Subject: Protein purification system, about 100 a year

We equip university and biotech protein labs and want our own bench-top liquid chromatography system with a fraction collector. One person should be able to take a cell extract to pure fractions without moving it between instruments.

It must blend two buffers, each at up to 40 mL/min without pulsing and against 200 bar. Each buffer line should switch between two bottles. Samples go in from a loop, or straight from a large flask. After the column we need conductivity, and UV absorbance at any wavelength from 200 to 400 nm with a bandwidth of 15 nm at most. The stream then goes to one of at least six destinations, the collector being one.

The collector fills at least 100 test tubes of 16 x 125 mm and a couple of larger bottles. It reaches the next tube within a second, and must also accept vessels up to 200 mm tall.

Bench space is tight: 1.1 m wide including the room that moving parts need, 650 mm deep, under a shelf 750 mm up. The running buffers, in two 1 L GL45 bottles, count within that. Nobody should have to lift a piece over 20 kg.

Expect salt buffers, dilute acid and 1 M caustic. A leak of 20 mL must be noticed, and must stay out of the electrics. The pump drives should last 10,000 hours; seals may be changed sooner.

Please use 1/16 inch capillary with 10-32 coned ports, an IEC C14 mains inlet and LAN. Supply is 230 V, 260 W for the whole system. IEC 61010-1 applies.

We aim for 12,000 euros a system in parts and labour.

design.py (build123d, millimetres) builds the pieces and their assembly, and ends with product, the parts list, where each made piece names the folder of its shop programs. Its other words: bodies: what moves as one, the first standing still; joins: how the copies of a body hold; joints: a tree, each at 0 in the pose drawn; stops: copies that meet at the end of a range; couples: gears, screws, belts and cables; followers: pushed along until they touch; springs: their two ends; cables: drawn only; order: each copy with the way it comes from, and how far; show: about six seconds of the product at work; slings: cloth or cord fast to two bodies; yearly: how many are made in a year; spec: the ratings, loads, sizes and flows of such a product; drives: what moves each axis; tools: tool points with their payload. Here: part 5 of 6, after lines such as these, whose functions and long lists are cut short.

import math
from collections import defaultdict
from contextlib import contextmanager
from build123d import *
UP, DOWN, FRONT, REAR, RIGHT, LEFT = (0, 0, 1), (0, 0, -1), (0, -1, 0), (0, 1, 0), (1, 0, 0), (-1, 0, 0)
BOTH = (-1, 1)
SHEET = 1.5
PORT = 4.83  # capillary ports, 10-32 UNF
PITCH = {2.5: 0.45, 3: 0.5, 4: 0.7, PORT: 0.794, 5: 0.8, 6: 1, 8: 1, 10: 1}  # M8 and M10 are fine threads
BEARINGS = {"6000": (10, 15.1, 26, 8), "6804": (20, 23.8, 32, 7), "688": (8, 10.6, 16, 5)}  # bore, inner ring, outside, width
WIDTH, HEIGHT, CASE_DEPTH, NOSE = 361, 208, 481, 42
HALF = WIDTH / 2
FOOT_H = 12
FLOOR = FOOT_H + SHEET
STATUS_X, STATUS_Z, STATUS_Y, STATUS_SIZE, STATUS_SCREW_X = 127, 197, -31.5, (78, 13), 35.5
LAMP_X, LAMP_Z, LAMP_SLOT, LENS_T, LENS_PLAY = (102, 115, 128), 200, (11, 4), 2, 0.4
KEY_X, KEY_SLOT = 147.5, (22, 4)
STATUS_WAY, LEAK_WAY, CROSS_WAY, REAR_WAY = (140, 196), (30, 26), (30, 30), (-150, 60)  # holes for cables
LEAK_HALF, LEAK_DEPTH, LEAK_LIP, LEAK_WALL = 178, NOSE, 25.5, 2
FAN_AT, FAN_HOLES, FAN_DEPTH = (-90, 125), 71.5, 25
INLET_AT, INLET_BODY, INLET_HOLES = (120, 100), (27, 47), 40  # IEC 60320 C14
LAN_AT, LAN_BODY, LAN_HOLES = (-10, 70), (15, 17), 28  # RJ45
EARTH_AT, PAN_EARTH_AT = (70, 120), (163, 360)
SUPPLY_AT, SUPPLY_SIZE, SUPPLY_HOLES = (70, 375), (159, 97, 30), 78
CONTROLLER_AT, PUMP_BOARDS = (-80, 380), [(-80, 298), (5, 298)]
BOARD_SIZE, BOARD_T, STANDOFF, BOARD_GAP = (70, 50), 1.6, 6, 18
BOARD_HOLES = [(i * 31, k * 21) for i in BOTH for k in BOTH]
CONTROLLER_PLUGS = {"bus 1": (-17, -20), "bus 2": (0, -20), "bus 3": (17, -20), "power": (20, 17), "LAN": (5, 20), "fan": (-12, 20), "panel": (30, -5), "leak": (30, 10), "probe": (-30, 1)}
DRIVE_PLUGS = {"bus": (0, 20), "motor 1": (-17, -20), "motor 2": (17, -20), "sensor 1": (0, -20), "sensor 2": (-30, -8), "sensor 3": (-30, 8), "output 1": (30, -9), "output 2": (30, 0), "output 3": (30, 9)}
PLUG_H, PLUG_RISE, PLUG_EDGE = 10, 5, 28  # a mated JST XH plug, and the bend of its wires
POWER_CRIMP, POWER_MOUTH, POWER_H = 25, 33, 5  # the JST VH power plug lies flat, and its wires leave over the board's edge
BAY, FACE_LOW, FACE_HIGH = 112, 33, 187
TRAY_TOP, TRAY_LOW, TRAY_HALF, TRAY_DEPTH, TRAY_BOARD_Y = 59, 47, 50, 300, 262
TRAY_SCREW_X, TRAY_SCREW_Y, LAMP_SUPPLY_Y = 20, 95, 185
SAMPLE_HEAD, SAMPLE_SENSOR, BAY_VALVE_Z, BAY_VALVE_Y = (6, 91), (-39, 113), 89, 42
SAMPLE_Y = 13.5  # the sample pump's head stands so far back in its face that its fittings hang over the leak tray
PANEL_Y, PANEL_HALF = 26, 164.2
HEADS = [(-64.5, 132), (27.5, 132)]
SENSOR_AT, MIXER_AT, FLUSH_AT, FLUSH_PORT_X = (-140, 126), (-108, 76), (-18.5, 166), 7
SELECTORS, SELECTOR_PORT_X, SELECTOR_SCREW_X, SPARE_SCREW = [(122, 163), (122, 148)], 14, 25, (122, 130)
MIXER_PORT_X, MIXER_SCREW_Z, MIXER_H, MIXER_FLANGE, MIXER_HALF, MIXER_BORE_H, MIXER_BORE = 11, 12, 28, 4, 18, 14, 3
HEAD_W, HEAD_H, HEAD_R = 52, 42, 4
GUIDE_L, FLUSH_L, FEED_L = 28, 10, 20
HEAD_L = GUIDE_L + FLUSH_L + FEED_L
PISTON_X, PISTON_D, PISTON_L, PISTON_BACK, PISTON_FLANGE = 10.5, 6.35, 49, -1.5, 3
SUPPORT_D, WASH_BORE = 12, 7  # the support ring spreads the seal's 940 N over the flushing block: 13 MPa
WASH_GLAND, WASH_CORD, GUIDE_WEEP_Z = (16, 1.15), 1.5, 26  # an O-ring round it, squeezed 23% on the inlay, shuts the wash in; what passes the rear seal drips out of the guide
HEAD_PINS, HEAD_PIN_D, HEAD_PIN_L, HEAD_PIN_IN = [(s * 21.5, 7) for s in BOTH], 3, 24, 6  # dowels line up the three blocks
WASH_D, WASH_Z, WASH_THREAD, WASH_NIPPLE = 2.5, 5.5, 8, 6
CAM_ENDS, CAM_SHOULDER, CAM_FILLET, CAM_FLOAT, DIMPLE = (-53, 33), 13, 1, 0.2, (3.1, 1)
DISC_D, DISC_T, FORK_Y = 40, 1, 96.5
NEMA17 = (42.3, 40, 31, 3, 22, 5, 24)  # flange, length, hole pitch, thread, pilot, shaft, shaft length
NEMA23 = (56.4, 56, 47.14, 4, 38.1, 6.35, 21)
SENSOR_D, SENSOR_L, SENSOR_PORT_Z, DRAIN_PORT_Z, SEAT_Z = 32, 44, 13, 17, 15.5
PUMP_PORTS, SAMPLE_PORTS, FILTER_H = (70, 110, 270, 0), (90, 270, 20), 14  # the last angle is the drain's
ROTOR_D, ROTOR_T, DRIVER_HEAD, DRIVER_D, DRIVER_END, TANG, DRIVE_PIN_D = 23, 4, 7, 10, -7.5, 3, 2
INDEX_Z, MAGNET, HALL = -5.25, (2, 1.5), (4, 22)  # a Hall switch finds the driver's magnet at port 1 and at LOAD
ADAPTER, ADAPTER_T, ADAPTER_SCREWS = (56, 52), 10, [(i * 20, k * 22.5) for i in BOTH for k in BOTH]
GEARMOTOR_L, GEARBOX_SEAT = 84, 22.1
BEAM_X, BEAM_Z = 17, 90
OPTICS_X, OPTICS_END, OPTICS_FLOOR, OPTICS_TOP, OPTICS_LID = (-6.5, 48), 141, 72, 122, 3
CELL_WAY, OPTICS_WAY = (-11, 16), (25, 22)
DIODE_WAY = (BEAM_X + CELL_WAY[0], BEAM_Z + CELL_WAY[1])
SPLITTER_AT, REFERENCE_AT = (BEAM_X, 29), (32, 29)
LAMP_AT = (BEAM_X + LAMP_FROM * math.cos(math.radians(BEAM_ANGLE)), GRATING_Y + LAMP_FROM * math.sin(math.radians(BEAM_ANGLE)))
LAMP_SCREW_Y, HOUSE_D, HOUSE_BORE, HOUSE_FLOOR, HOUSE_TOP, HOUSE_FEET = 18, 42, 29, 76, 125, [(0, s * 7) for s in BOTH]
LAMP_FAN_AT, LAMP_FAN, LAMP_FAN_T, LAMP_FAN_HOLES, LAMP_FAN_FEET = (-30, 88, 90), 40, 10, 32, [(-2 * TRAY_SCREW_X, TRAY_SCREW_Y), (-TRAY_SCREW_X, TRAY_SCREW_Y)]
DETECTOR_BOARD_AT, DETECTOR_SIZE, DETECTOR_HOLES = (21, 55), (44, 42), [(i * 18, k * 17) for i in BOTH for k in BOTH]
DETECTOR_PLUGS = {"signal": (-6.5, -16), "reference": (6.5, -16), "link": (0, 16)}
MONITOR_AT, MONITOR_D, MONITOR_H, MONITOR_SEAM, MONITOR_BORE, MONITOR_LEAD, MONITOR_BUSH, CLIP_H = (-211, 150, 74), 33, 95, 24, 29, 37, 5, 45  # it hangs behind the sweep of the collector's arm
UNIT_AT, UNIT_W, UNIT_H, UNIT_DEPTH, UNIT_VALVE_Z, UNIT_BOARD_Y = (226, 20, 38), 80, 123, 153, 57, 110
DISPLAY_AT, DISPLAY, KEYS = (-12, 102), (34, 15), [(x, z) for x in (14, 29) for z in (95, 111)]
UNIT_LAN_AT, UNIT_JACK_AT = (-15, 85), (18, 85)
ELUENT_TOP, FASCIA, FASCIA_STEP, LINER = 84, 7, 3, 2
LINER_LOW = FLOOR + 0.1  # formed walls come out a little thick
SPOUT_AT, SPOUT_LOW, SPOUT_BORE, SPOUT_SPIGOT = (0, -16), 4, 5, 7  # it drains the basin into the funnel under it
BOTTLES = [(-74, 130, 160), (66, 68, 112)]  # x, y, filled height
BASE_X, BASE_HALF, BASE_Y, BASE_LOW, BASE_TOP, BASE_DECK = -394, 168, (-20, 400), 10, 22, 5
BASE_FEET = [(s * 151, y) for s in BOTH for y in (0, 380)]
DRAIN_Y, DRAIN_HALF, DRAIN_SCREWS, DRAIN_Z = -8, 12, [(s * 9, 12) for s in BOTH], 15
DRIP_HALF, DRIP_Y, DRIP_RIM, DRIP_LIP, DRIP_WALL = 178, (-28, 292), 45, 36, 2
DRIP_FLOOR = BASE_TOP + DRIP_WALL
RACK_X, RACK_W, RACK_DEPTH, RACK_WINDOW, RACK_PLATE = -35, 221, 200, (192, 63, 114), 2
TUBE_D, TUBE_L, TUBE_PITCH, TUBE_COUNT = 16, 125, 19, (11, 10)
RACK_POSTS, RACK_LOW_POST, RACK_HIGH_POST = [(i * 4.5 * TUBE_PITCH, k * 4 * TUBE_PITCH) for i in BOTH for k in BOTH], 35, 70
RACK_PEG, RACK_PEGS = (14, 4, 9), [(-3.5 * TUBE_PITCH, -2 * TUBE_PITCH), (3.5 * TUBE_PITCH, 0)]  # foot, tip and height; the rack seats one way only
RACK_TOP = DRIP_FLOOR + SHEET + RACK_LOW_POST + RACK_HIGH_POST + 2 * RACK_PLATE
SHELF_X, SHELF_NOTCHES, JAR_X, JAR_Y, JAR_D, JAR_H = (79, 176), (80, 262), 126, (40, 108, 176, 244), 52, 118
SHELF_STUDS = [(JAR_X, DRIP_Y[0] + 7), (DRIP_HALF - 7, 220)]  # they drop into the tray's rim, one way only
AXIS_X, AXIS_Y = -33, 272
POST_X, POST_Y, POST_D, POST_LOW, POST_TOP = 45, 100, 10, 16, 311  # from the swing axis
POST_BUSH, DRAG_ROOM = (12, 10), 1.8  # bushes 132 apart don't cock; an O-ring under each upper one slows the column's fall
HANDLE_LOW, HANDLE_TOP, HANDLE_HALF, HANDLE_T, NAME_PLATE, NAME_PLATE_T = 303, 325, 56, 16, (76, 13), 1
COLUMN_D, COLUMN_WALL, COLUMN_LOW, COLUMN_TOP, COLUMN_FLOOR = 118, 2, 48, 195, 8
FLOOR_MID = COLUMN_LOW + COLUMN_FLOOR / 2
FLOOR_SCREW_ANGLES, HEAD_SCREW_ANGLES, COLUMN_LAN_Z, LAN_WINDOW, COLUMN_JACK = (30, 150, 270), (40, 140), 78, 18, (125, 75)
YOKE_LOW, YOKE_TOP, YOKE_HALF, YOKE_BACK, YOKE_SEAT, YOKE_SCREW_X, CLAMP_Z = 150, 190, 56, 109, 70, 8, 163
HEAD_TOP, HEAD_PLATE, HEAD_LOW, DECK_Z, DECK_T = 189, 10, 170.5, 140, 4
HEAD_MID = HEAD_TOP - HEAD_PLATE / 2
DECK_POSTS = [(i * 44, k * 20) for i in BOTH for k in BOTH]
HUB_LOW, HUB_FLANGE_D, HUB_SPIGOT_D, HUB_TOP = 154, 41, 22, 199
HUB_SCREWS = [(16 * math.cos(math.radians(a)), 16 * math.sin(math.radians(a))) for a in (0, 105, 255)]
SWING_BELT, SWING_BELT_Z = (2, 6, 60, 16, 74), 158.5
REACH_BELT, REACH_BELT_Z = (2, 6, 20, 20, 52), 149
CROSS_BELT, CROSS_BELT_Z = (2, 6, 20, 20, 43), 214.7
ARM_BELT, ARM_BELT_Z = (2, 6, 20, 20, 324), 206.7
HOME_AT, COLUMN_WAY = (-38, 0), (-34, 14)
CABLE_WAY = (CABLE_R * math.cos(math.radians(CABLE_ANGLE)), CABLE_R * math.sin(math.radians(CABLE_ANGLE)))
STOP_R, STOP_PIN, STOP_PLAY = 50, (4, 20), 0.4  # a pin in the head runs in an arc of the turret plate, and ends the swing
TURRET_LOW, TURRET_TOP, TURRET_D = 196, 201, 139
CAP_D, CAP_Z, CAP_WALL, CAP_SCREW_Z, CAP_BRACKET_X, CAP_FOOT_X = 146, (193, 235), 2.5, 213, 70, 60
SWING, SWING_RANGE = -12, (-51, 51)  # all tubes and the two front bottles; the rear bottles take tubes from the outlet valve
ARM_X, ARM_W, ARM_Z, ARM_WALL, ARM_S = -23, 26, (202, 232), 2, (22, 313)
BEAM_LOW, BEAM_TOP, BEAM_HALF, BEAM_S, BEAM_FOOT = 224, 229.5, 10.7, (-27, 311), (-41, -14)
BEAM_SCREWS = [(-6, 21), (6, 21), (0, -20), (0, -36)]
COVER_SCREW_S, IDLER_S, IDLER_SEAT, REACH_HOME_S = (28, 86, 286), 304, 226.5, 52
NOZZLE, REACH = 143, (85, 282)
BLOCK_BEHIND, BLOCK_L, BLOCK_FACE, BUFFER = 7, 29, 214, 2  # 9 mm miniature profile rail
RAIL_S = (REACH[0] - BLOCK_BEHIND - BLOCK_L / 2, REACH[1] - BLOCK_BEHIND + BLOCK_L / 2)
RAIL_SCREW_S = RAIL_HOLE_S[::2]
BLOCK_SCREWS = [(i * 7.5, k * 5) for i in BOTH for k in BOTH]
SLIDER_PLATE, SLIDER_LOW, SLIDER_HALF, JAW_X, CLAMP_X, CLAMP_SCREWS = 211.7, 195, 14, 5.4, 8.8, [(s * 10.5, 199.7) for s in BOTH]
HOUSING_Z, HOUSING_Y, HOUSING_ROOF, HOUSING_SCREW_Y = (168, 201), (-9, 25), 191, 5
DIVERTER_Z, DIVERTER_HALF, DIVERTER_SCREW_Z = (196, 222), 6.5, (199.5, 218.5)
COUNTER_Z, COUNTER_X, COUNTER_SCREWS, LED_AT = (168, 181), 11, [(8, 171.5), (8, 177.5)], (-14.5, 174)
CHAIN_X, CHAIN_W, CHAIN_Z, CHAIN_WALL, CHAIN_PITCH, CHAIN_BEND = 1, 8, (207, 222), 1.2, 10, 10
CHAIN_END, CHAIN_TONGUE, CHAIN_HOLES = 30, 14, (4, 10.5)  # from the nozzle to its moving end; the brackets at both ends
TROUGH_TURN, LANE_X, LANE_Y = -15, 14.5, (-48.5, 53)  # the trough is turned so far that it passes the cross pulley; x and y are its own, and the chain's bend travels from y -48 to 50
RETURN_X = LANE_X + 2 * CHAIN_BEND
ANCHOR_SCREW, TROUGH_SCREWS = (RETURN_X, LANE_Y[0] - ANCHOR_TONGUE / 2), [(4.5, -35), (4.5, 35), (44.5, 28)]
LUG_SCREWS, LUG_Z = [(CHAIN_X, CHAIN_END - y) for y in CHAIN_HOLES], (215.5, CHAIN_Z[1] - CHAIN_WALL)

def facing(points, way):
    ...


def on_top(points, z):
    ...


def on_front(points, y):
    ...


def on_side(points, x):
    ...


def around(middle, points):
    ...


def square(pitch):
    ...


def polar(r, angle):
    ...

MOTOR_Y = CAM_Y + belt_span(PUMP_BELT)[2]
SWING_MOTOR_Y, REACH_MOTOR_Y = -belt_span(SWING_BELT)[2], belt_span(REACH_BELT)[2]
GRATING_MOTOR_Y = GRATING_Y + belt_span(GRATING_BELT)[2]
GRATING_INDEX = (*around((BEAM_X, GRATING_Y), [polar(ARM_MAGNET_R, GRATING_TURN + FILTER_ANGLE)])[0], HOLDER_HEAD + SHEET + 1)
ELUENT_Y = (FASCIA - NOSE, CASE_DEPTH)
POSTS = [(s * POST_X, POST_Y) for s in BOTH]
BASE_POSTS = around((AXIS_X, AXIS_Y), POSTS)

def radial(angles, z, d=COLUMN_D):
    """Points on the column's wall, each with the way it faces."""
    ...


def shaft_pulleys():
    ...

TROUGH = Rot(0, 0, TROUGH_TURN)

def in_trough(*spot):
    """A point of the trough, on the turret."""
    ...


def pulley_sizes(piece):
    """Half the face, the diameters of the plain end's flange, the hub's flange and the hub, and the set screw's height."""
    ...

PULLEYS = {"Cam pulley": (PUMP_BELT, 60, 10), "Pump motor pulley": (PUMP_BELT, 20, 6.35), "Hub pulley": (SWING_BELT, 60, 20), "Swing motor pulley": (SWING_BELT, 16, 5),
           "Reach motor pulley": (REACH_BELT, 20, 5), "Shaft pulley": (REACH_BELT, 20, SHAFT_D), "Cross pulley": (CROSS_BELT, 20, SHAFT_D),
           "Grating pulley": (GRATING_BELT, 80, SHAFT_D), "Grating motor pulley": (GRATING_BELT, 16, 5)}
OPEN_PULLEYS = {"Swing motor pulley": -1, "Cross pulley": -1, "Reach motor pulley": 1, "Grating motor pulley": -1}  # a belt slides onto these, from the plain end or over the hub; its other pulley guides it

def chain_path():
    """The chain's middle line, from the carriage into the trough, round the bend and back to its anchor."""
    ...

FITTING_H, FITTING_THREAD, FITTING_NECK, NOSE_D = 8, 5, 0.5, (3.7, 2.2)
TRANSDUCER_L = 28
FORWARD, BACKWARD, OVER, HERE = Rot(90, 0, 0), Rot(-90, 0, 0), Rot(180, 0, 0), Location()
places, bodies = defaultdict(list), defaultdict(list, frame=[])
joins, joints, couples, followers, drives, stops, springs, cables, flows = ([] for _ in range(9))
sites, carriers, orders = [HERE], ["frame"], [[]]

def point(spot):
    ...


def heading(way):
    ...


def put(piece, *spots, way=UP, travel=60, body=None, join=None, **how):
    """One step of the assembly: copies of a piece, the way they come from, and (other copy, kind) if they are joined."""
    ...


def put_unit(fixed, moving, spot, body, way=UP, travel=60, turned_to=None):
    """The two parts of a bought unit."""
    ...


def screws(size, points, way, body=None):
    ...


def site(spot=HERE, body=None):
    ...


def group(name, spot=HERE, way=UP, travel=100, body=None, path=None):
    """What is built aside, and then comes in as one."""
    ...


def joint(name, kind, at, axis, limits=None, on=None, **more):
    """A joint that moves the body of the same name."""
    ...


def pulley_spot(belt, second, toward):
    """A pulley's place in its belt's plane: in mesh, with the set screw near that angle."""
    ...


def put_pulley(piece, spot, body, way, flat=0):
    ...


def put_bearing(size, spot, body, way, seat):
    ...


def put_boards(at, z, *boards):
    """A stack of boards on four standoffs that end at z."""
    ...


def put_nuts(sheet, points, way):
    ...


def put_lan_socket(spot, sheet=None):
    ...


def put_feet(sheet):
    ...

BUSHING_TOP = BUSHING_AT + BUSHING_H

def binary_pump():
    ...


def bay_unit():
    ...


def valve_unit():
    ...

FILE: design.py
def eluent_tray(lid):
    with group("eluent tray"):
        shell = put("Tray shell")
        joins.extend([foot, lid, "rests"] for foot in put_feet(shell))
        put("Tray fascia", Pos(0, ELUENT_Y[0], FOOT_H) * FORWARD, way=FRONT, join=(shell, "glue"))
        with group("tray liner", travel=90):
            liner = put("Tray liner", join=(shell, "rests"))
            put("Tray spout", Pos(*SPOUT_AT, 0), way=DOWN, travel=10, join=(liner, "glue"))
    for letter, (x, y, _) in zip("AB", BOTTLES):
        with site(Pos(x, y, LINER_LOW + LINER)):
            glass, _ = put_unit("Eluent bottle", f"Buffer {letter}", HERE, None, travel=90)
            joins.append([glass, liner, "rests"])
            put_unit("Bottle cap", "Cap insert", HERE, None)


def arm():
    """Beam, rail, belt and carriage, about the beam's middle line."""
    block_at = Pos(0, BLOCK_BEHIND - NOZZLE, 0)
    beam = put("Arm beam")
    _, guide = put_unit("Guide rail", "Guide block", HERE, "reach", DOWN, turned_to=block_at)
    screws("cap M3x8", [(0, -s, BEAM_LOW - 3) for s in RAIL_SCREW_S], DOWN)
    buffers = put("Buffer", Pos(0, BUFFER / 2 - RAIL_S[0], 0), Pos(0, -RAIL_S[1] - BUFFER / 2, 0), way=DOWN, join=(beam, "glue"))
    put("Home sensor", Pos(0, -REACH_HOME_S, BLOCK_FACE) * Rot(0, 180, 0), way=DOWN)
    screws("button M3x8", [(0, -REACH_HOME_S, BLOCK_FACE - 3)], DOWN)
    wheels = []
    for name, s in (("root idler", 0), ("tip idler", IDLER_S)):
        wheels.append(put_unit("Idler stud", "Idler wheel", Pos(0, -s, 0) * Rot(0, 0, 180 / ARM_BELT[2]), name, DOWN)[1])
        screws("button M4x8", [(0, -s, IDLER_SEAT)], UP)
        joint(name, "hinge", (0, -s, ARM_BELT_Z), UP)
    cross_belt = put("Cross belt", Pos(0, 0, CROSS_BELT_Z), in_place="wound")  # up over the root idler's free end, before the arm's belt
    with site(block_at, "reach"):
        slider = put("Slider", way=DOWN)
        screws("button M3x5", on_top(BLOCK_SCREWS, SLIDER_PLATE), DOWN)
    belt = put("Arm belt", Pos(0, 0, ARM_BELT_Z) * Rot(0, 0, -90), in_place="wound")
    with site(block_at, "reach"):
        clamp = put("Belt clamp", way=RIGHT)
        screws("button M3x8", on_side(CLAMP_SCREWS, CLAMP_X), RIGHT)
    with site(Pos(-ARM_X, -NOZZLE, 0), "reach"):
        with group("carriage", way=DOWN):
            housing = put("Carriage housing")
            put("Diverter valve", way=FRONT)
            screws("tapping 2.9x19", [(0, -DIVERTER_HALF, z) for z in DIVERTER_SCREW_Z], FRONT)
            put("Drop counter", way=DOWN)
            screws("tapping 2.9x19", on_side(COUNTER_SCREWS, COUNTER_X - 8), RIGHT)
            put("Carriage lamp", Pos(LED_AT[0], HOUSING_Y[0], LED_AT[1]) * FORWARD, way=FRONT, join=(housing, "glue"))
        screws("cap M3x10", [(ARM_X, BLOCK_BEHIND + s * HOUSING_SCREW_Y, HOUSING_ROOF) for s in BOTH], DOWN)
    limits = [s - NOZZLE for s in REACH]
    joint("reach", "slide", (0, BLOCK_BEHIND - NOZZLE, BEAM_LOW - 4), FRONT, limits)
    stops.extend({"joint": "reach", "at": at, "between": [guide, pad]} for at, pad in zip(limits, buffers))
    couples.append({"follows": "root idler", "drive": "reach", "ratio": -360 / (ARM_BELT[0] * ARM_BELT[2]), "between": [wheels[0], clamp], "belt": belt})
    couples.append({"follows": "tip idler", "drive": "root idler", "between": wheels[::-1], "belt": belt})
    return wheels[0], cross_belt


TURRET = Rot(0, 0, SWING)

def column():
    swing_plane, reach_plane = Pos(0, 0, SWING_BELT_Z) * Rot(0, 0, -90), Pos(0, 0, REACH_BELT_Z) * Rot(0, 0, 90)
    width, head = BEARINGS["688"][3], put("Column head")
    put_bearing("6804", Pos(0, 0, HEAD_TOP - BEARINGS["6804"][3]), "swing", UP, head)
    put("Hub spacer", Pos(0, 0, HEAD_LOW + BEARINGS["6804"][3]), way=DOWN, body="swing")
    put_bearing("6804", Pos(0, 0, HEAD_LOW), "swing", DOWN, head)
    pin = put("Stop pin", Pos(-STOP_R, 0, TURRET_TOP - 0.5 - STOP_PIN[1]), join=(head, "press"))
    put("Home sensor", Pos(*HOME_AT, HEAD_TOP))
    screws("button M3x8", [(*HOME_AT, HEAD_TOP + 3)], UP)
    with group("hub", body="swing"):
        hub = put("Turret hub", TURRET)
        put_bearing("688", Pos(0, 0, HUB_TOP - width), "reach shaft", UP, hub)
        put("Shaft sleeve", Pos(0, 0, HUB_LOW + width), way=DOWN, body="reach shaft")
        put_bearing("688", Pos(0, 0, HUB_LOW), "reach shaft", DOWN, hub)
    hub_pulley = put_pulley("Hub pulley", swing_plane * pulley_spot(SWING_BELT, 0, 90), "swing", DOWN)
    put("Reach shaft", travel=100, body="reach shaft")
    low_pulley = put_pulley("Shaft pulley", shaft_pulleys()["Shaft pulley"], "reach shaft", DOWN, DIMPLE[1])
    put("Shaft spacer", Pos(0, 0, HUB_TOP), body="reach shaft")
    top_pulley = put_pulley("Cross pulley", shaft_pulleys()["Cross pulley"], "reach shaft", UP, DIMPLE[1])
    # The belts are hung on the middle pulleys first; the motors' pulleys have no upper flange, and rise into them with the deck
    swing_belt, reach_belt = put("Swing belt", swing_plane, in_place="wound"), put("Reach belt", reach_plane, in_place="wound")
    put("Deck spacer", *facing(on_top(DECK_POSTS, HEAD_TOP - HEAD_PLATE), DOWN), way=DOWN)
    motors, wheels = {}, {}
    with group("motor deck", way=DOWN):
        put("Motor deck", Pos(0, 0, DECK_Z))
        for name, y, z, spot, flip in (("swing", SWING_MOTOR_Y, SWING_BELT_Z, swing_plane * pulley_spot(SWING_BELT, 1, 0), OVER), ("reach", REACH_MOTOR_Y, REACH_BELT_Z, reach_plane * pulley_spot(REACH_BELT, 1, 0), HERE)):
            motors[name] = put_unit("Small stepper", "Small stepper shaft", Pos(0, y, DECK_Z), f"{name} motor", DOWN, turned_to=spot * Pos(0, 0, DECK_Z - z))
            screws("button M3x8", on_top(around((0, y), square(NEMA17[2])), DECK_Z + DECK_T), UP)
            wheels[name] = put_pulley(f"{name.capitalize()} motor pulley", spot * flip, f"{name} motor", UP, 0.5)
            joint(f"{name} motor", "hinge", (0, y, z), UP)
    screws("button M4x12", on_top(DECK_POSTS, DECK_Z), DOWN)
    with site(TURRET, "swing"):
        plate = put("Turret plate")
        screws("button M4x10", on_top(HUB_SCREWS, TURRET_TOP), UP)
        for s, spot in zip(BOTH, (Rot(0, 0, 180), HERE)):
            with group(f"{'right' if s > 0 else 'left'} cap bracket", spot):
                put_nuts(put("Cap bracket"), [(CAP_BRACKET_X - SHEET, 0, CAP_SCREW_Z)], LEFT)
        screws("button M3x6", [(s * CAP_FOOT_X, 0, TURRET_TOP + SHEET) for s in BOTH], UP)
        with group("arm", Pos(ARM_X, 0, 0)):
            idler, cross_belt = arm()
        with site(Pos(ARM_X, 0, 0)):
            screws("cap M4x30", on_top(BEAM_SCREWS, BEAM_TOP - 4.5), UP)
            cover = put("Arm cover")
            screws("countersunk M3x6", [(0, -s, ARM_Z[1]) for s in COVER_SCREW_S], UP)
            put("Arm end cap", way=FRONT, join=(cover, "glue"))
        put("Turret grommet", Pos(*CABLE_WAY, TURRET_LOW), travel=10)  # the arm's leads are drawn down through plate, head and deck while the column is open
        put("Chain trough", TROUGH)
        screws("button M3x10", [in_trough(*spot, CHAIN_Z[0]) for spot in TROUGH_SCREWS], UP)
        put("Cable chain", in_place="wound")
        screws("button M3x12", [in_trough(*ANCHOR_SCREW, CHAIN_Z[0] + CHAIN_WALL)], UP)
        screws("tapping 2.9x6.5", on_top(around((0, -NOZZLE), LUG_SCREWS), CHAIN_Z[1]), UP, "reach")
        joint("reach shaft", "hinge", (0, 0, HUB_TOP), UP)
    put("Deck grommet", Pos(*COLUMN_WAY, DECK_Z), Pos(*CABLE_WAY, DECK_Z), way=DOWN, travel=10)
    put("Column tube", way=DOWN, travel=160)
    for spot in radial(HEAD_SCREW_ANGLES, HEAD_MID):
        screws("button M3x8", *spot)
    with group("yoke", way=REAR):
        yoke = put("Yoke")
        put("Drag ring", *[Pos(x, y, YOKE_TOP - POST_BUSH[1] - DRAG_ROOM / 2) for x, y in POSTS], travel=15)
        put("Post bush", *[Pos(x, y, YOKE_TOP - POST_BUSH[1]) for x, y in POSTS], travel=15, join=(yoke, "press"))
    screws("cap M5x25", [(s * YOKE_SCREW_X, YOKE_SEAT, HEAD_MID) for s in BOTH], REAR)
    put_lan_socket(Pos(0, COLUMN_D / 2, COLUMN_LAN_Z) * BACKWARD)
    (spot, way), = radial([COLUMN_JACK[0]], COLUMN_JACK[1])
    with site(facing(spot, way)[0]):
        put("DC jack")
        put("Jack nut", Pos(0, 0, -COLUMN_WALL - 4.5), way=DOWN, travel=12)
    with group("column floor", way=DOWN):  # all leads are plugged in under the tube, on their slack, before it goes up
        put("Column floor")
        put("Floor spacer", *facing(on_top(BOARD_HOLES, COLUMN_LOW + COLUMN_FLOOR), UP))
        put_boards((0, 0), COLUMN_LOW + COLUMN_FLOOR + STANDOFF, "Controller board", "Drive board")
    for spot in radial(FLOOR_SCREW_ANGLES, FLOOR_MID):
        screws("button M3x8", *spot)
    with group("lower yoke", way=REAR):
        yoke = put("Lower yoke")
        put("Post bush", *[Pos(x, y, COLUMN_LOW) for x, y in POSTS], travel=15, join=(yoke, "press"))
    screws("cap M4x20", [(s * YOKE_SCREW_X, YOKE_SEAT, FLOOR_MID) for s in BOTH], REAR)
    with site(TURRET, "swing"):
        put("Turret cap")
        for s in BOTH:
            screws("button M3x8", [(s * CAP_D / 2, 0, CAP_SCREW_Z)], (s, 0, 0))
    joint("swing", "hinge", (0, 0, HEAD_TOP), UP, [a - SWING for a in SWING_RANGE])
    stops.extend({"joint": "swing", "at": a - SWING, "between": [plate, pin]} for a in SWING_RANGE)
    couples.append({"follows": "swing motor", "drive": "swing", "between": [wheels["swing"], hub_pulley], "belt": swing_belt})
    couples.append({"follows": "reach shaft", "drive": "root idler", "between": [top_pulley, idler], "belt": cross_belt})
    couples.append({"follows": "reach motor", "drive": "reach shaft", "between": [wheels["reach"], low_pulley], "belt": reach_belt})
    drives.append({"joint": "swing", "by": motors["swing"], "rated": 0.75, "peak": 1.5, "speed": 180, "brake": False})
    drives.append({"joint": "reach", "by": motors["reach"], "rated": 24, "peak": 55, "speed": 300, "brake": False, "with": "swing"})


def collector():
    base = put("Collector base")
    put("Collector foot", *facing(on_top(BASE_FEET, BASE_LOW), UP), way=DOWN)
    put("Drain block", way=DOWN)
    screws("button M3x10", on_top(DRAIN_SCREWS, BASE_LOW - 3), DOWN)
    put("Drain nipple", Pos(0, BASE_Y[0] - 3, DRAIN_Z) * FORWARD, way=FRONT)
    posts = put("Post", *[Pos(x, y, POST_LOW) for x, y in BASE_POSTS])
    screws("cap M5x16", on_top(BASE_POSTS, BASE_LOW), DOWN)
    sleeves = put("Post sleeve", *[Pos(x, y, BASE_TOP) for x, y in BASE_POSTS], travel=300, join=(base, "rests"))
    with group("drip tray"):
        tray = put("Drip tray", join=(base, "rests"))
        for piece, at in (("Tray peg", (0, DRAIN_Y)), ("Rear peg", (AXIS_X, AXIS_Y))):
            put(piece, *facing(on_top([at], BASE_TOP), DOWN), way=DOWN, join=(tray, "weld"))
        put("Rack peg", *facing(on_top(around((RACK_X, RACK_DEPTH / 2), RACK_PEGS), DRIP_FLOOR), UP), join=(tray, "weld"))
    with group("shelf"):
        shelf = put("Shelf", join=(tray, "rests"))
        put("Shelf stud", *facing(on_top(SHELF_STUDS, DRIP_RIM + 0.1 + SHEET), DOWN), join=(shelf, "press"))
    put("Fraction bottle", *[Pos(JAR_X, y, DRIP_FLOOR) for y in JAR_Y], join=(tray, "rests"))
    with group("rack", Pos(RACK_X, RACK_DEPTH / 2, 0)):
        frame, low = put("Rack frame", join=(tray, "rests")), DRIP_FLOOR + SHEET + RACK_LOW_POST
        put("Rack stud", *facing(on_top(RACK_POSTS, DRIP_FLOOR), UP), way=DOWN, join=(frame, "press"))
        put("Rack standoff", *facing(on_top(RACK_POSTS, DRIP_FLOOR + SHEET), UP))
        put("Rack lower plate", Pos(0, 0, low), travel=100)
        put("Rack spacer", *facing(on_top(RACK_POSTS, low + RACK_PLATE), UP), travel=100)
        put("Rack top plate", Pos(0, 0, RACK_TOP - RACK_PLATE))
        screws("button M3x8", on_top(RACK_POSTS, RACK_TOP), UP)
        put("Test tube", *[Pos(0, 0, DRIP_FLOOR + SHEET) * spot for spot in GridLocations(TUBE_PITCH, TUBE_PITCH, *TUBE_COUNT)], travel=130, join=(frame, "rests"))
    with site(Pos(AXIS_X, AXIS_Y, 0)):
        with group("column", travel=280, body="height"):
            column()
        clamp = put("Height screw", *facing([(POST_X + POST_D / 2 + 10, POST_Y, CLAMP_Z)], RIGHT), way=RIGHT, body="height")
        with group("handle", Pos(0, POST_Y, 0)):
            handle = put("Handle")
            put("Name plate", Pos(0, NAME_PLATE_T - HANDLE_T / 2, (HANDLE_LOW + HANDLE_TOP) / 2) * FORWARD, way=FRONT, join=(handle, "glue"))
        screws("cap M5x16", on_top(POSTS, HANDLE_TOP - 5.5), UP)
        joint("height", "slide", (0, POST_Y, CLAMP_Z), UP, (0, HANDLE_LOW - YOKE_TOP), holds_by=[clamp, posts[1]])
        stops.append({"joint": "height", "at": 0, "between": ["Lower yoke-1", sleeves[0]]})
        stops.append({"joint": "height", "at": HANDLE_LOW - YOKE_TOP, "between": ["Yoke-1", handle]})
        with site(TURRET):
            return point((0, -NOZZLE, 174))


# ================================================================ Cables and capillaries

CAPILLARY, TUBING = "#c9a878 plastic", "#e6e6e6 plastic"
RIBBON, MOTOR_LEAD, WIRE = 1, 1.4, 2  # 0.14, 0.34 and 0.75 mm2 a core; of cables with more cores, only the outgoing and the return core are drawn
LOW_BOARD = FOOT_H + STANDOFF + BOARD_T
pin_rows = {}  # the way in which the pins lie, at each plug


def lead(d, finish, *corners, sweep=16, twin=None):
    """A cable along these corners, each rounded over so many diameters as there is room for. A fourth entry names another body than the present one; twin is the finish of a second core beside it."""
    spots, owners = [Vector(*c[:3]) for c in corners], [c[3] if len(c) > 3 else carriers[-1] for c in corners]
    legs = [b - a for a, b in zip(spots, spots[1:])]
    room = [leg.length / (1 if k in (0, len(legs) - 1) else 2) for k, leg in enumerate(legs)]
    stations = [(owners[0], spots[0], legs[0])]
    for k in range(1, len(legs)):
        cut = min(room[k - 1], room[k], sweep * d)
        stations += [(owners[k], spots[k] + leg.normalized() * (s * cut), leg) for s, leg in zip(BOTH, legs[k - 1:])]
    stations.append((owners[-1], spots[-1], legs[-1]))
    kept = [s for s, before in zip(stations, [None, *stations]) if not before or (s[1] - before[1]).length > 0.01]
    ways = [way.normalized() for _, _, way in kept]
    sides = [Vector(pin_rows.get(corners[-1], REAR if abs(ways[-1].X) > 0.7 else RIGHT)).cross(ways[-1]).cross(ways[-1]).normalized()]
    for a, b in zip(ways[::-1], ways[-2::-1]):
        sides.insert(0, sides[0] - (a + b) * (sides[0].dot(b) / (1 + a.dot(b))))
    for aside, colour in zip((-d / 2, d / 2), (finish, twin)) if twin else [(0, finish)]:
        cables.append({"d": d, "finish": colour, "through": [[body, point(spot + side * aside), heading(way)] for (body, spot, _), side, way in zip(kept, sides, ways)]})


def plugged(board, plug, *away):
    """The last corners of a cable: over a board's plug, from these places in the plane above it, and down into it."""
    (x, y), z = around(board[:2], [plug])[0], board[2] + PLUG_H
    pin_rows[x, y, z] = REAR if abs(plug[0]) > PLUG_EDGE else RIGHT
    return *[(x + a, y + b, z + PLUG_RISE) for a, b in away], (x, y, z + PLUG_RISE), (x, y, z)


def signal(*corners, sweep=16):
    lead(RIBBON, "grey plastic", *corners, sweep=sweep, twin="grey plastic")


def power(*corners):
    lead(MOTOR_LEAD, "black plastic", *corners, twin="red plastic")


def supply_pair(controller, route):
    """Plus and minus, from route(side) to the crimps in the controller's power plug."""
    x, y, z = controller[0] + CONTROLLER_PLUGS["power"][0], controller[1], controller[2] + POWER_H
    for s, colour in zip(BOTH, ("black plastic", "red plastic")):
        lead(WIRE, colour, *route(s), (x + s * 2, y + POWER_MOUTH + 7, z), (x + s * 2, y + POWER_CRIMP, z), sweep=4)


def module_wiring():
    controller, inlet_y, (ix, iz), terminal_x = (*CONTROLLER_AT, LOW_BOARD), CASE_DEPTH - SHEET - 25, INLET_AT, SUPPLY_AT[0] + SUPPLY_SIZE[0] / 2 - 7
    terminal = lambda k, rise=0: (terminal_x, SUPPLY_AT[1] + 37 - 9.5 * k, FLOOR + 18 + rise)
    for k, (colour, x, z) in enumerate((("brown plastic", 7, -14), ("blue plastic", -7, -2), ("green plastic", 0, 10))):
        lead(2.4, colour, (ix + x, inlet_y, iz + z), (ix + x, inlet_y - 18, iz + z), terminal(k, 45 + 12 * k), terminal(k))
    tag = (EARTH_AT[0] + 16, CASE_DEPTH - 2 * SHEET - 2.4, EARTH_AT[1])
    lead(2.4, "green plastic", (ix, inlet_y, tag[2]), (ix, inlet_y - 12, tag[2]), (ix - 22, inlet_y - 12, tag[2]), (ix - 22, *tag[1:]), tag)
    x, y, z = PAN_EARTH_AT[0], PAN_EARTH_AT[1] + 16, FLOOR + 2.4
    lead(2.4, "green plastic", (terminal_x + 3, *terminal(2)[1:]), (terminal_x + 3, *terminal(2, 20)[1:]), (x + 3, y + 26, z + 35), (x, y + 26, z), (x, y, z))
    supply_pair(controller, lambda s: (terminal(4.5 + s / 2), terminal(4.5 + s / 2, 26), (0, 436 + 2 * s, 56), (-40, 436 + 2 * s, 34)))
    signal((LAN_AT[0], CASE_DEPTH - SHEET - 16, LAN_AT[1]), (LAN_AT[0], 444, LAN_AT[1]), *plugged(controller, CONTROLLER_PLUGS["LAN"], (0, 40)))
    signal((FAN_AT[0], 465, FAN_AT[1] - 40), (FAN_AT[0], 465, 45), *plugged(controller, CONTROLLER_PLUGS["fan"], (0, 40)))
    signal(*on_front([STATUS_WAY], STATUS_Y + BOARD_T), *on_front([STATUS_WAY], 320), (-25, 340, 110), *plugged(controller, CONTROLLER_PLUGS["panel"], (25, 0)))
    signal((KEY_X + 3, LENS_T - NOSE, LAMP_Z), (KEY_X + 3, STATUS_Y, LAMP_Z))
    signal((LEAK_WAY[0], -17, FOOT_H + LEAK_WALL + 9), *on_front([LEAK_WAY], -17), *on_front([LEAK_WAY], 40), *on_front([CROSS_WAY], 80), *on_front([CROSS_WAY], 170), (52, 230, 30), (52, 318, 30), (-18, 325, 50),
           *plugged(controller, CONTROLLER_PLUGS["leak"], (30, -20), (20, 0)))
    return controller


def pump_leads(at, y, drive, motor, sensor, away):
    (x, z), rear = at, y + MOTOR_Y + NEMA23[0] / 2
    power((x + 21, rear, z), (x + 21, rear + 25, z), *plugged(drive, DRIVE_PLUGS[motor], (0, -18)))
    signal((x + 35.5, y + FORK_Y + 4, z), (x + 35.5, rear + 25, z), *plugged(drive, DRIVE_PLUGS[sensor], away))


def head_port(at, y, side):
    """The mouth of a head's lower fitting: its outlet on the left, its inlet on the right."""
    return at[0] + side * PISTON_X, y - HEAD_L + FEED_L / 2, at[1] - BUSHING_TOP - FITTING_H


def sensor_port(at, y, angle, out=0):
    x, z = polar(SENSOR_D / 2 + FITTING_H + out + FILTER_H * (angle == 270), angle)
    return at[0] + x, y - SENSOR_PORT_Z, at[1] + z


def lowered(spot, by):
    return *spot[:2], spot[2] - by


def binary_pump_wiring():
    controller, (first, second) = module_wiring(), [(*at, LOW_BOARD) for at in PUMP_BOARDS]
    for plug, drive, head in zip(("bus 1", "bus 3"), (first, second), HEADS):
        power(*plugged(controller, CONTROLLER_PLUGS[plug], (0, -14))[::-1], *plugged(drive, DRIVE_PLUGS["bus"], (0, 14) if drive == first else (-20, 2)))
        pump_leads(head, PANEL_Y, drive, "motor 2", "sensor 1", (0, -28))
    signal(*on_front([SENSOR_AT], PANEL_Y + TRANSDUCER_L), *on_front([SENSOR_AT], 240), *plugged(first, DRIVE_PLUGS["sensor 3"], (-30, 0)))
    for at, y, drive, plug in ((SELECTORS[0], 34, second, 1), (SELECTORS[1], 34, second, 2), ((FLUSH_AT[0], FLUSH_AT[1] + 5), SHEET + 30, first, 1)):
        power(*on_front([at], PANEL_Y + y), *on_front([at], 260), *plugged(drive, DRIVE_PLUGS[f"output {plug}"], (12, 0)))
    (a_out, a_in), (b_out, b_in) = ([head_port(head, PANEL_Y, s) for s in BOTH] for head in HEADS)
    port_at = lambda angle, out=0: sensor_port(SENSOR_AT, PANEL_Y, angle, out)
    lead(1.6, CAPILLARY, a_out, lowered(a_out, 28), (-118, -32, 62), (-113, -20, 150), (-120, -14, 184), (-152, -8, 184), port_at(110, 12), port_at(110))
    lead(1.6, CAPILLARY, b_out, lowered(b_out, 14), (-4, -36, 44), (-58, -44, 44), (-88, -46, 100), (-100, -34, 160), port_at(70, 14), port_at(70))
    mixer_in = (MIXER_AT[0] - MIXER_PORT_X, PANEL_Y - MIXER_H - FITTING_H, MIXER_AT[1])
    lead(1.6, CAPILLARY, port_at(270), port_at(270, 34), (-126, -30, 54), (mixer_in[0], -30, mixer_in[2]), mixer_in)
    x, y, z = port_at(0)[0], PANEL_Y - DRAIN_PORT_Z, SENSOR_AT[1]  # the purge outlet, which takes a syringe
    lead(1.6, CAPILLARY, (x, y, z), (x + 6, y, z), (x + 6, y, z - 20))
    # The seal wash is drawn in at the flush pump's left barb, goes through head B and head A, and leaves at head A's left nipple
    y, z, barb = PANEL_Y - GUIDE_L - WASH_Z, HEADS[0][1] + HEAD_H / 2 + WASH_NIPPLE, FLUSH_AT[0] + FLUSH_PORT_X
    inlet, outlet, onward = HEADS[1][0] - PISTON_X, HEADS[1][0] + PISTON_X, HEADS[0][0] + PISTON_X
    lead(2.4, TUBING, (barb, PANEL_Y + SHEET - 11, FLUSH_AT[1]), (barb, y - 6, FLUSH_AT[1]), (inlet, y, z + 22), (inlet, y, z))
    lead(2.4, TUBING, (outlet, y, z), (outlet, y, z + 12), (outlet, 6, z + 12), (onward, 6, z + 12), (onward, y, z + 12), (onward, y, z))
    (x, high), (_, low), mouth = *SELECTORS, PANEL_Y - 12 - FITTING_H
    lead(3.2, TUBING, (x, mouth, high), (x, -26, high), (70, -16, 96), (20, -10, 68), lowered(a_in, 26), a_in)
    lead(3.2, TUBING, (x, mouth, low), (x, -16, low), (146, -16, 100), (128, -20, 52), (70, -26, 52), lowered(b_in, 22), b_in)


def detector_wiring(board):
    lid, (way_x, way_y), (fan_x, fan_y, fan_z) = OPTICS_TOP + OPTICS_LID, OPTICS_WAY, LAMP_FAN_AT
    converter = (*DETECTOR_BOARD_AT, lid + STANDOFF + BOARD_T)
    power((BEAM_X, GRATING_MOTOR_Y + NEMA17[0] / 2, OPTICS_TOP - 20), (BEAM_X, 222, OPTICS_TOP - 20), *plugged(board, DRIVE_PLUGS["motor 2"], (0, -12)))
    (x, y, z), over = GRATING_INDEX, lid + 29
    signal((x, y, z + HALL[1]), (x, y, over), (-18, y, over), (-18, 205, over), *plugged(board, DRIVE_PLUGS["sensor 1"], (0, -16)))
    lead(3, "white plastic", (*LAMP_AT, HOUSE_TOP + 16), (*LAMP_AT, HOUSE_TOP + 30), (LAMP_AT[0], LAMP_SUPPLY_Y, HOUSE_TOP + 30), (LAMP_AT[0], LAMP_SUPPLY_Y, TRAY_TOP + 32), twin="red plastic")
    power((34, LAMP_SUPPLY_Y + 30, TRAY_TOP + 18), *plugged(board, DRIVE_PLUGS["output 1"], (4, -16)))
    signal((fan_x + 10, fan_y - 5, fan_z + LAMP_FAN / 2), (fan_x + 10, fan_y - 5, fan_z + 32), (fan_x + 10, 220, fan_z + 32), (42, 240, fan_z + 10), *plugged(board, DRIVE_PLUGS["output 2"], (12, 0)))
    into_converter = lambda k, plug: ((way_x + k, way_y, lid + 22), *plugged(converter, DETECTOR_PLUGS[plug], (0, -8)))
    signal((BEAM_X - 3.2, -19.5, BEAM_Z + 3.2), *on_front([DIODE_WAY], -19.5), *on_front([DIODE_WAY], way_y), (way_x - 1, way_y, DIODE_WAY[1]), *into_converter(-1, "signal"), sweep=3)
    signal((*REFERENCE_AT, BEAM_Z + 6), (*REFERENCE_AT, BEAM_Z + 14), (way_x + 1, way_y, OPTICS_TOP - 8), *into_converter(1, "reference"))
    for k, (plug, away) in enumerate((("sensor 2", (-12, -14)), ("sensor 3", (-14, 0)))):  # one cable, which forks into two plugs
        height = lid + 22.6 + 2 * k
        signal(*plugged(converter, (DETECTOR_PLUGS["link"][0] + 8 * k - 4, DETECTOR_PLUGS["link"][1]))[::-1], (-12, 76, height), (-12, 220, height), *plugged(board, DRIVE_PLUGS[plug], away))


def index_lead(y, z):
    """Out of a valve's index sensor, and back over its motor."""
    y, z = y - INDEX_Z, z + DRIVER_D / 2 + 1 + HALL[1]
    return (0, y, z), (0, y, z + 6), (0, y + 20, z + 6)


def bay_unit_wiring():
    controller = module_wiring()
    detector_board, valve_board, sample_board = boards = [(k * BAY, TRAY_BOARD_Y, TRAY_TOP - SHEET + STANDOFF + BOARD_T) for k in (-1, 0, 1)]
    for k, board in enumerate(boards):
        x, y, z = plugged(controller, CONTROLLER_PLUGS[f"bus {k + 1}"])[-1]
        power((x, y, z), (x, y, 64), *plugged(board, DRIVE_PLUGS["bus"], (0, 34)))
    with site(Pos(-BAY, 0, 0)):
        detector_wiring((0, *detector_board[1:]))
    end = BAY_VALVE_Y + SHEET + ADAPTER_T + GEARMOTOR_L
    power((0, end - 16, BAY_VALVE_Z + NEMA17[0] / 2), (0, end - 16, BAY_VALVE_Z + 28), (0, end + 20, BAY_VALVE_Z + 28), *plugged(valve_board, DRIVE_PLUGS["motor 1"], (0, -25)))
    signal((0, end, BAY_VALVE_Z), (0, end + 30, BAY_VALVE_Z), *plugged(valve_board, DRIVE_PLUGS["sensor 1"], (0, -25)))
    signal(*index_lead(BAY_VALVE_Y, BAY_VALVE_Z), (-30, end + 20, BAY_VALVE_Z + 34), *plugged(valve_board, DRIVE_PLUGS["sensor 2"], (-12, -14)))
    head, sensor = around((BAY, 0), [SAMPLE_HEAD, SAMPLE_SENSOR])
    pump_leads(head, SAMPLE_Y, sample_board, "motor 2", "sensor 1", (0, -18))
    signal(*on_front([sensor], TRANSDUCER_L), (sensor[0], 38, sensor[1]), (sensor[0], 38, 140), (sensor[0], 200, 140), *plugged(sample_board, DRIVE_PLUGS["sensor 2"], (-14, -10)))
    outlet = head_port(head, SAMPLE_Y, -1)
    lead(1.6, CAPILLARY, outlet, lowered(outlet, 17), sensor_port(sensor, 0, 270, 39), sensor_port(sensor, 0, 270))
    x, y, z = MONITOR_AT[0], MONITOR_AT[1], MONITOR_AT[2] + MONITOR_LEAD
    lead(1.3, "black rubber", (x, y + 10, z), (x, y + 60, z), (-HALF - 3, y + 130, z - 20), (-HALF - 3, CASE_DEPTH + 14, REAR_WAY[1]), *on_front([REAR_WAY], CASE_DEPTH + 14),
         *on_front([REAR_WAY], 440), *plugged(controller, CONTROLLER_PLUGS["probe"], (-30, 0)), sweep=8, twin="black rubber")


def valve_unit_wiring():
    drive, controller = [(0, UNIT_BOARD_Y, STANDOFF + BOARD_T + k * (BOARD_GAP + BOARD_T)) for k in (0, 1)]
    end, front = SHEET + ADAPTER_T + GEARMOTOR_L, UNIT_BOARD_Y - BOARD_SIZE[1] / 2
    power((-NEMA17[0] / 2, end - 22, UNIT_VALVE_Z), (-30, end - 22, UNIT_VALVE_Z), (-30, end - 22, 24), *plugged(drive, DRIVE_PLUGS["motor 1"], (0, -12)))
    signal((0, end - 5, UNIT_VALVE_Z - 15), (0, end - 5, UNIT_VALVE_Z - 20), (0, front - 6, UNIT_VALVE_Z - 24), *plugged(drive, DRIVE_PLUGS["sensor 1"], (0, -11)))
    signal(*index_lead(0, UNIT_VALVE_Z), (-34, 45, UNIT_VALVE_Z + 30), (-25, front - 8, 24), *plugged(drive, DRIVE_PLUGS["sensor 2"], (5, -8)))
    x, y, z = plugged(controller, CONTROLLER_PLUGS["bus 3"])[0]
    power(*plugged(drive, DRIVE_PLUGS["bus"], (25, -53))[::-1], (25, y - 13, z), (x + 8, y - 1, z), (x, y, z), lowered((x, y, z), PLUG_RISE))
    x, y, z = plugged(controller, CONTROLLER_PLUGS["LAN"])[-1]
    signal((UNIT_LAN_AT[0], UNIT_DEPTH - 16, UNIT_LAN_AT[1]), (UNIT_LAN_AT[0], UNIT_DEPTH - 30, UNIT_LAN_AT[1]), (x, y, z + 16), (x, y, z))
    x, y, z = UNIT_JACK_AT[0], UNIT_DEPTH - 13, UNIT_JACK_AT[1]
    supply_pair(controller, lambda s: ((x + s * 1.25, y, z), (x + s * 1.25, y - 12, z), (x + s * 1.25, y - 12, z - 24), (CONTROLLER_PLUGS["power"][0] + s * 2, UNIT_BOARD_Y + POWER_MOUTH + 7, z - 36)))
    for start, plug in [((DISPLAY_AT[0], SHEET + 4, DISPLAY_AT[1]), "panel"), *[((kx, 0, kz), "probe") for kx, kz in KEYS]]:
        x, y, z = plugged(controller, CONTROLLER_PLUGS[plug])[-1]
        signal(start, (start[0], 60, start[2]), (x, y, 90), (x, y, z))

def column_wiring():
    controller, drive = [(0, 0, COLUMN_LOW + COLUMN_FLOOR + STANDOFF + BOARD_T + k * (BOARD_GAP + BOARD_T)) for k in (0, 1)]
    on_turret = lambda x, y, z, body="swing": (*(TURRET * Pos(x, y, z)).position, body)
    under_motors = drive[2] + PLUG_H + PLUG_RISE
    supply_pair(controller, lambda s: [*[(*polar(r, COLUMN_JACK[0]), COLUMN_JACK[1] + 1.25 * s) for r in (COLUMN_D / 2 - 13, COLUMN_D / 2 - 21)], (-12, 38, 64 + s), (10, 44 + 2 * s, 64)])
    signal((0, COLUMN_D / 2 - 16, COLUMN_LAN_Z), *plugged(controller, CONTROLLER_PLUGS["LAN"]))
    power(*plugged(controller, CONTROLLER_PLUGS["bus 2"], (0, -14))[::-1], (0, -34, under_motors - 3), (-44, -24, under_motors - 3), (-44, 12, under_motors - 3), *plugged(drive, DRIVE_PLUGS["bus"], (-24, 0)))
    for s, y, plug in ((-1, SWING_MOTOR_Y, "motor 1"), (1, REACH_MOTOR_Y, "motor 2")):
        power((s * NEMA17[0] / 2, y, DECK_Z - 27), (s * 30, y, DECK_Z - 27), (s * 30, y, under_motors), *plugged(drive, DRIVE_PLUGS[plug]))
    signal((HOME_AT[0], HOME_AT[1] + 4, HEAD_TOP + 2.2), (*COLUMN_WAY, HEAD_TOP + 2.2), (*COLUMN_WAY, under_motors + 8), *plugged(drive, DRIVE_PLUGS["sensor 3"]), sweep=4)

    def down_the_column(aside, rise):
        """Through the turret's grommet and the head's arc, in a bow to the deck's grommet."""
        x, y = CABLE_WAY[0], CABLE_WAY[1] + aside
        return *[on_turret(x, y, z) for z in (TURRET_TOP + rise, HEAD_TOP - HEAD_PLATE - 6)], (x + 10, y + 6, 160), (x, y, DECK_Z + 10), (x, y, under_motors + 10)

    x, y, z = ARM_X + 9, 2 - REACH_HOME_S, BLOCK_FACE - 1.5
    signal(*[on_turret(*spot) for spot in ((ARM_X + 4, y, z), (x, y, z), (x, -16, z), (x + 8, -8, TURRET_TOP + 3.5), (10, -11, TURRET_TOP + 3.5))], *down_the_column(1.4, 3.5), (0, 0, under_motors), *plugged(drive, DRIVE_PLUGS["sensor 2"]), sweep=4)
    path, middle = chain_path(), sum(DIVERTER_Z) / 2
    in_chain = [on_turret(*(path @ (k / 30))) for k in range(8, 30)]
    x, y, z = RETURN_X, LANE_Y[0] - 5.5, sum(CHAIN_Z) / 2  # out of the anchor, round the trough's wall, and under its floor
    out_of_chain = [on_turret(*in_trough(*spot)) for spot in ((x, y, z), (x + 11, y, z), (x + 11, y + 26, TURRET_TOP + 2.8))]
    lead(MOTOR_LEAD, "black rubber", *[on_turret(CHAIN_X, y - NOZZLE, middle + 3, "reach") for y in (DIVERTER_HALF + 22, CHAIN_END + 4)], *in_chain, *out_of_chain, *down_the_column(-1.2, 2.8),
         *plugged(drive, DRIVE_PLUGS["output 2"], (8, 0)), sweep=3, twin="black rubber")
    with site(TURRET * Pos(0, -NOZZLE, 0), "reach"):  # drop counter and lamp join the valve's cable, in front of where the column stands at the shortest reach
        signal((4, 12, 178), (4, 17.5, 178), (4, 17.5, middle - 4.5))
        signal((LED_AT[0], HOUSING_Y[0] + 5, LED_AT[1]), (LED_AT[0], 0.6, LED_AT[1]), (ARM_X, 0.6, LED_AT[1]), (ARM_X, 19, LED_AT[1]), (-3, 19, LED_AT[1]), (-3, 19, middle - 5.2), sweep=3)


def whole_system():
    pump_lid = binary_pump()
    binary_pump_wiring()
    valve_unit()
    with site(Pos(*UNIT_AT)):
        valve_unit_wiring()
    with group("bay unit", Pos(0, 0, HEIGHT)):
        feet, lid = bay_unit()
        bay_unit_wiring()
    joins.extend([foot, pump_lid, "rests"] for foot in feet)
    with site(Pos(0, 0, 2 * HEIGHT)):
        eluent_tray(lid)
    with group("collector", Pos(BASE_X, 0, 0), LEFT, 200):
        nozzle = collector()
        with site(Pos(AXIS_X, AXIS_Y, 0), "height"):
            column_wiring()
    return nozzle


def copies(piece, shape):
    return [spot * shape for spot in places[piece]]


# ================================================================ List of pieces

def thread(d, start, way, length, male=False, pitch=None):
    """From its start, into the face that looks this way."""
    return {"male": male, "d": d, "pitch": pitch or PITCH[d], "from": list(start), "to": [p - w * length for p, w in zip(start, way)]}


def tapped(d, points, way, length):
    return [thread(d, start, way, length) for start in points]


def bought(name, material, finish, grams, *threads, **more):
    return {"bought": name, "material": material, "finish": finish, "grams": grams, **({"threads": list(threads)} if threads else {}), **more}


def bought_pulley(piece, grams):
    belt, teeth, bore = PULLEYS[piece]
    *_, hub, z = pulley_sizes(piece)
    return bought(f"{'single-' * (piece in OPEN_PULLEYS)}flanged {'GT2' if belt[0] == 2 else 'HTD 3M'} pulley with one set screw hole, {teeth} teeth, {belt[1]} wide, bore {bore}", "aluminium", "aluminium", grams, thread(3, (hub / 2, 0, z), RIGHT, (hub - bore) / 2))


def bought_belt(belt, grams):
    return bought(f"timing belt round-tooth {belt[0]} mm, {belt[1]} wide, endless, {belt[0] * belt[4]} long", "rubber", "black rubber", grams, flexible=True)


def bought_spacer(d, length, grams):
    return bought(f"hexagon standoff M{d} x {length:g}, male and female", "stainless steel", "stainless steel", grams, thread(d, (0, 0, 0), UP, 2 * d, True), thread(d, (0, 0, length), UP, min(2.5 * d, length - 1)))


WHITE, GREY, PALE, STEEL, BEIGE = "#f2f2f2 paint", "#a4a6aa paint", "#d5d6d8 paint", "stainless steel", "#d2b98a plastic"
SHEET_STEEL, STAINLESS, WETTED, ALUMINIUM, BENT_ALUMINIUM = "steel DC01", "stainless steel 304", "stainless steel 316", "aluminium 6061-T6", "aluminium 5052-H32"
INERT = "PPS-GF40"
ROTOR_SEAL = "PPSU"
MADE = {
    (SHEET_STEEL, WHITE): ["Floor pan", "Lid", "Side panel"],
    (SHEET_STEEL, GREY): ["Front frame", "Rear panel"],
    (SHEET_STEEL, "#e2e2e2 paint"): ["Unit chassis", "Unit cover", "Unit bracket"],
    (STAINLESS, "#a9abae stainless steel"): ["Pump panel", "Recess cheek", "Detector face", "Valve face", "Sample face"],
    (STAINLESS, STEEL): ["Bay tray", "Valve bracket", "Monitor bracket", "Position disc", "Shelf", "Rack frame", "Post", "Post sleeve", "Reach shaft", "Cap bracket", "Head plate", "Cam cover", "Fan bracket"],
    ("galvanised steel DX51D", "zinc steel"): ["Bay rail", "Drive bridge"],
    ("mild steel S235", "zinc steel"): ["Pump motor plate"],
    ("stainless steel 303", STEEL): ["Valve body", "Valve driver", "Push rod"],
    (WETTED, STEEL): ["Feed block", "Piston guide", "Mixer", "Sample sensor block", "Support ring", "Injection face", "Outlet face", "Drain block"],
    ("titanium grade 2", "#dcdcda stainless steel"): ["Cylinder inlay"],
    ("case-hardening steel 16MnCr5", "ground steel"): ["Camshaft"],
    ("bearing steel 100Cr6", "ground steel"): ["Roller"],
    ("stainless spring steel 301", STEEL): ["Piston spring"],
    (ALUMINIUM, "aluminium"): ["Pump frame", "Valve adapter", "Yoke", "Lower yoke", "Column floor", "Column head", "Motor deck", "Turret hub", "Turret plate", "Arm beam", "Slider", "Belt clamp"],
    (ALUMINIUM, "#1c1c1e anodised aluminium"): ["Optical housing", "Optical lid", "Lamp house", "Grating holder", "Spindle housing", "Cell holder", "Monitor sleeve", "Handle"],
    (BENT_ALUMINIUM, "#1c1c1e anodised aluminium"): ["Filter arm"],
    (ALUMINIUM, PALE): ["Column tube"],
    ("aluminium 6063-T6", "#b9babc paint"): ["Arm cover"],
    (BENT_ALUMINIUM, "#ececec paint"): ["Tray shell"],
    ("aluminium A356", "#54494b paint"): ["Collector base"],
    (INERT, BEIGE): ["Pump sensor block", "Injection stator"],
    (ROTOR_SEAL, BEIGE): ["Injection rotor", "Outlet rotor"],
    (INERT, "black plastic"): ["Flushing block", "Port bushing", "Purge screw", "Outlet stator"],
    ("PVC", "black plastic"): ["Monitor base"],
    ("PET", "#e6e7ea plastic"): ["Key foil"],
    ("PA12", WHITE): ["Front rail", "Leak tray", "Drip chute"],
    ("PA12", PALE): ["Turret cap", "Carriage housing"],
    ("PA12", "#b9babc paint"): ["Arm end cap"],
    ("PA12", "black plastic"): ["Side guide", "Top guide", "Chain trough"],
    ("PA12", "#1c1c1e paint"): ["Waste elbow"],
    ("ABS", "#ececec plastic"): ["Tray fascia", "Tray liner", "Tray spout", "Name plate"],
    ("PP", "#1e1e20 plastic"): ["Drip tray", "Tray peg", "Rear peg", "Rack peg"],
    ("PP", "#e8e8e8 plastic"): ["Rack top plate", "Rack lower plate"],
    ("FR4", "green plastic"): ["Controller board", "Drive board", "Detector board", "Status board"],
}
STANDARDS = {"cap": "ISO4762", "button": "ISO7380", "countersunk": "ISO10642", "set": "ISO4026", "tapping": "TAPPING"}
SMALL_STEPPER, PUMP_STEPPER = "NEMA stepper motor 17, 42 x 40, D shaft 5, 0.42 N m, 1.7 A", "NEMA stepper motor 23, 56 x 56, D shaft 6.35, 1.26 N m, 2.8 A, 2.5 mH, tapped flange"
GEARMOTOR, FAN = "NEMA 17 stepper gear motor with planetary gearbox 14:1 and encoder, 1.7 A, shaft end milled to a tang", "axial fan 80 x 80 x 25, 24 V 2 W"
GRATING_STEPPER = "NEMA stepper motor 17, 42 x 25, 0.9 degree steps, D shaft 5, 0.13 N m, 1.2 A"
LAMP_BLOWER = "axial fan 40 x 40 x 10, 24 V 1.2 W"
IDLER, RAIL, THRUST = "toothed idler GT2, 20 teeth, 15 wide, ball bearings on an M4 stud", "profile rail and carriage miniature 9, standard, 225 long, 1.86 kN", "stainless axial ball bearing S51100, 10 x 24 x 9, cage retained"
BUFFER_BOTTLE = "ready-made buffer in a 1000 mL laboratory bottle, GL45"
CAP = "GL45 cap with a two-port insert"
A2, CLINCHED = {"material": "stainless steel A2", "finish": STEEL}, {"material": "hardened stainless steel 416", "finish": STEEL}
MALE_PORT = thread(PORT, (0, 0, 0), UP, FITTING_THREAD, True)

pieces = {name: {"folder": name.lower().replace(" ", "_"), "material": material, "finish": finish} for (material, finish), names in MADE.items() for name in names}
pieces |= {
    "Dark lens": {"folder": "status_lens", "material": "acrylic", "finish": "#77797c plastic"},
    "Lit lens": {"folder": "status_lens", "material": "acrylic", "finish": "#7d8a7c plastic"},
    "Earth nut": bought("serrated flange nut M4, class 8, zinc plated", "steel", "zinc steel", 1.5, thread(4, (0, 0, 4.6), UP, 4.6)),
    "Fan nut": {"bought": "ISO10511 M4", **A2},
    "Socket nut": {"bought": "ISO4032 M3", **A2},
    "Barb nut": {"bought": "ISO4035 M5", **A2},
    "Jack nut": {"bought": "ISO4035 M8x1"},
    "Foot nut": {"bought": "CLINCH M4"},
    "Case nut": {"bought": "CLINCH M3", **CLINCHED},
    "Board standoff": {"bought": f"STANDOFF M3x{STANDOFF}", **CLINCHED},
    "Rack stud": {"bought": "STUD M3x8", **CLINCHED},
    "Shelf stud": {"bought": "STUD M3x8", **CLINCHED},
    "Rack standoff": bought(f"hexagon standoff M3 x {RACK_LOW_POST}, female at both ends", "stainless steel", STEEL, 5.5, thread(3, (0, 0, 0), DOWN, 9), thread(3, (0, 0, RACK_LOW_POST), UP, 9)),
    "Mixer plug": {"bought": "ISO2338 3x6", "material": WETTED, "finish": STEEL},
    "Purge seal": {"bought": "ORING 7.5x1.5", "material": "rubber EPDM"},
    "Wash seal": {"bought": f"ORING {SUPPORT_D}x{WASH_CORD}", "material": "rubber EPDM"},
    "Driver seal": {"bought": "ORING 22.5x1.5", "material": "rubber EPDM"},
    "Drag ring": {"bought": "ORING 9.8x1.2", "material": "rubber NBR"},
    "Earth stud": {"bought": "STUD M4x10"},
    "Drive pin": {"bought": "ISO2338 2x6", **A2},
    "Stator pin": {"bought": "ISO2338 2x6", **A2},
    "Head pin": {"bought": f"ISO2338 {HEAD_PIN_D}x{HEAD_PIN_L}", **A2},
    "Stop pin": bought("hardened stainless dowel pin ISO 8734 C1, 4 x 20", "hardened stainless steel 420", "ground steel", 2),
    "DC jack": {"bought": "JACK 5.5x2.1"},
    **{f"{kind} ring {size}": {"bought": f"BEARING {size}"} for size in BEARINGS for kind in ("Inner", "Outer")},
    "Roller pin": bought("hardened dowel pin ISO 8734, 6 x 14", "hardened steel", "ground steel", 3.1),
    "Board spacer": bought_spacer(3, BOARD_GAP, 3),
    "Floor spacer": bought_spacer(3, STANDOFF, 1),
    "Rack spacer": bought_spacer(3, RACK_HIGH_POST, 14),
    "Deck spacer": bought_spacer(4, HEAD_TOP - HEAD_PLATE - DECK_Z - DECK_T, 12),
    "Shaft spacer": bought("spacer sleeve 8 x 10.4", "stainless steel", STEEL, 1),
    "Spindle sleeve": bought("bearing spacer sleeve 8 x 10.4 x 8", "stainless steel", STEEL, 2),
    "Shaft sleeve": bought("bearing spacer sleeve 8 x 10.4 x 35", "stainless steel", STEEL, 9),
    "Hub spacer": bought("bearing spacer ring 20 x 23 x 4.5", "stainless steel", STEEL, 3.5),
    "Head spacer": bought("spacer sleeve 4.3 x 8 x 12", "stainless steel", STEEL, 3.4),
    "Unit foot": bought("self-adhesive rubber foot 12 x 2", "rubber", "#9a9a9c plastic", 0.3),
    "Height screw": bought("knurled thumb screw M4 x 10, with collar, head 16 x 9.5", "stainless steel", STEEL, 9, thread(4, (0, 0, 0), UP, 10, True)),
    "Cell screw": bought("knurled thumb screw M4 x 35, head 13", "steel", "black plastic", 8, thread(4, (0, 0, -23), UP, 12, True)),
    "Module foot": bought("instrument foot 25 x 12 with M4 stud and anti-slip pad, 14 kg", "hard plastic", "#9a9a9c plastic", 8, thread(4, (0, 0, 0), DOWN, 4, True)),
    "Collector foot": bought("machine foot 32 x 10 with M6 stud and anti-slip pad", "aluminium", "aluminium", 22, thread(6, (0, 0, 0), DOWN, 10, True)),
    "Grommet": bought("slit oval rubber grommet for a 21 x 7 slot in 1.5 sheet, bore 4", "rubber", "black rubber", 0.8),
    "Face grommet": bought("slit rubber grommet for a 12 hole in 1.5 sheet, bore 3", "rubber", "black rubber", 0.6),
    "Lid grommet": bought("slit rubber grommet for a 12 hole in 3 sheet, bore 5", "rubber", "black rubber", 0.7),
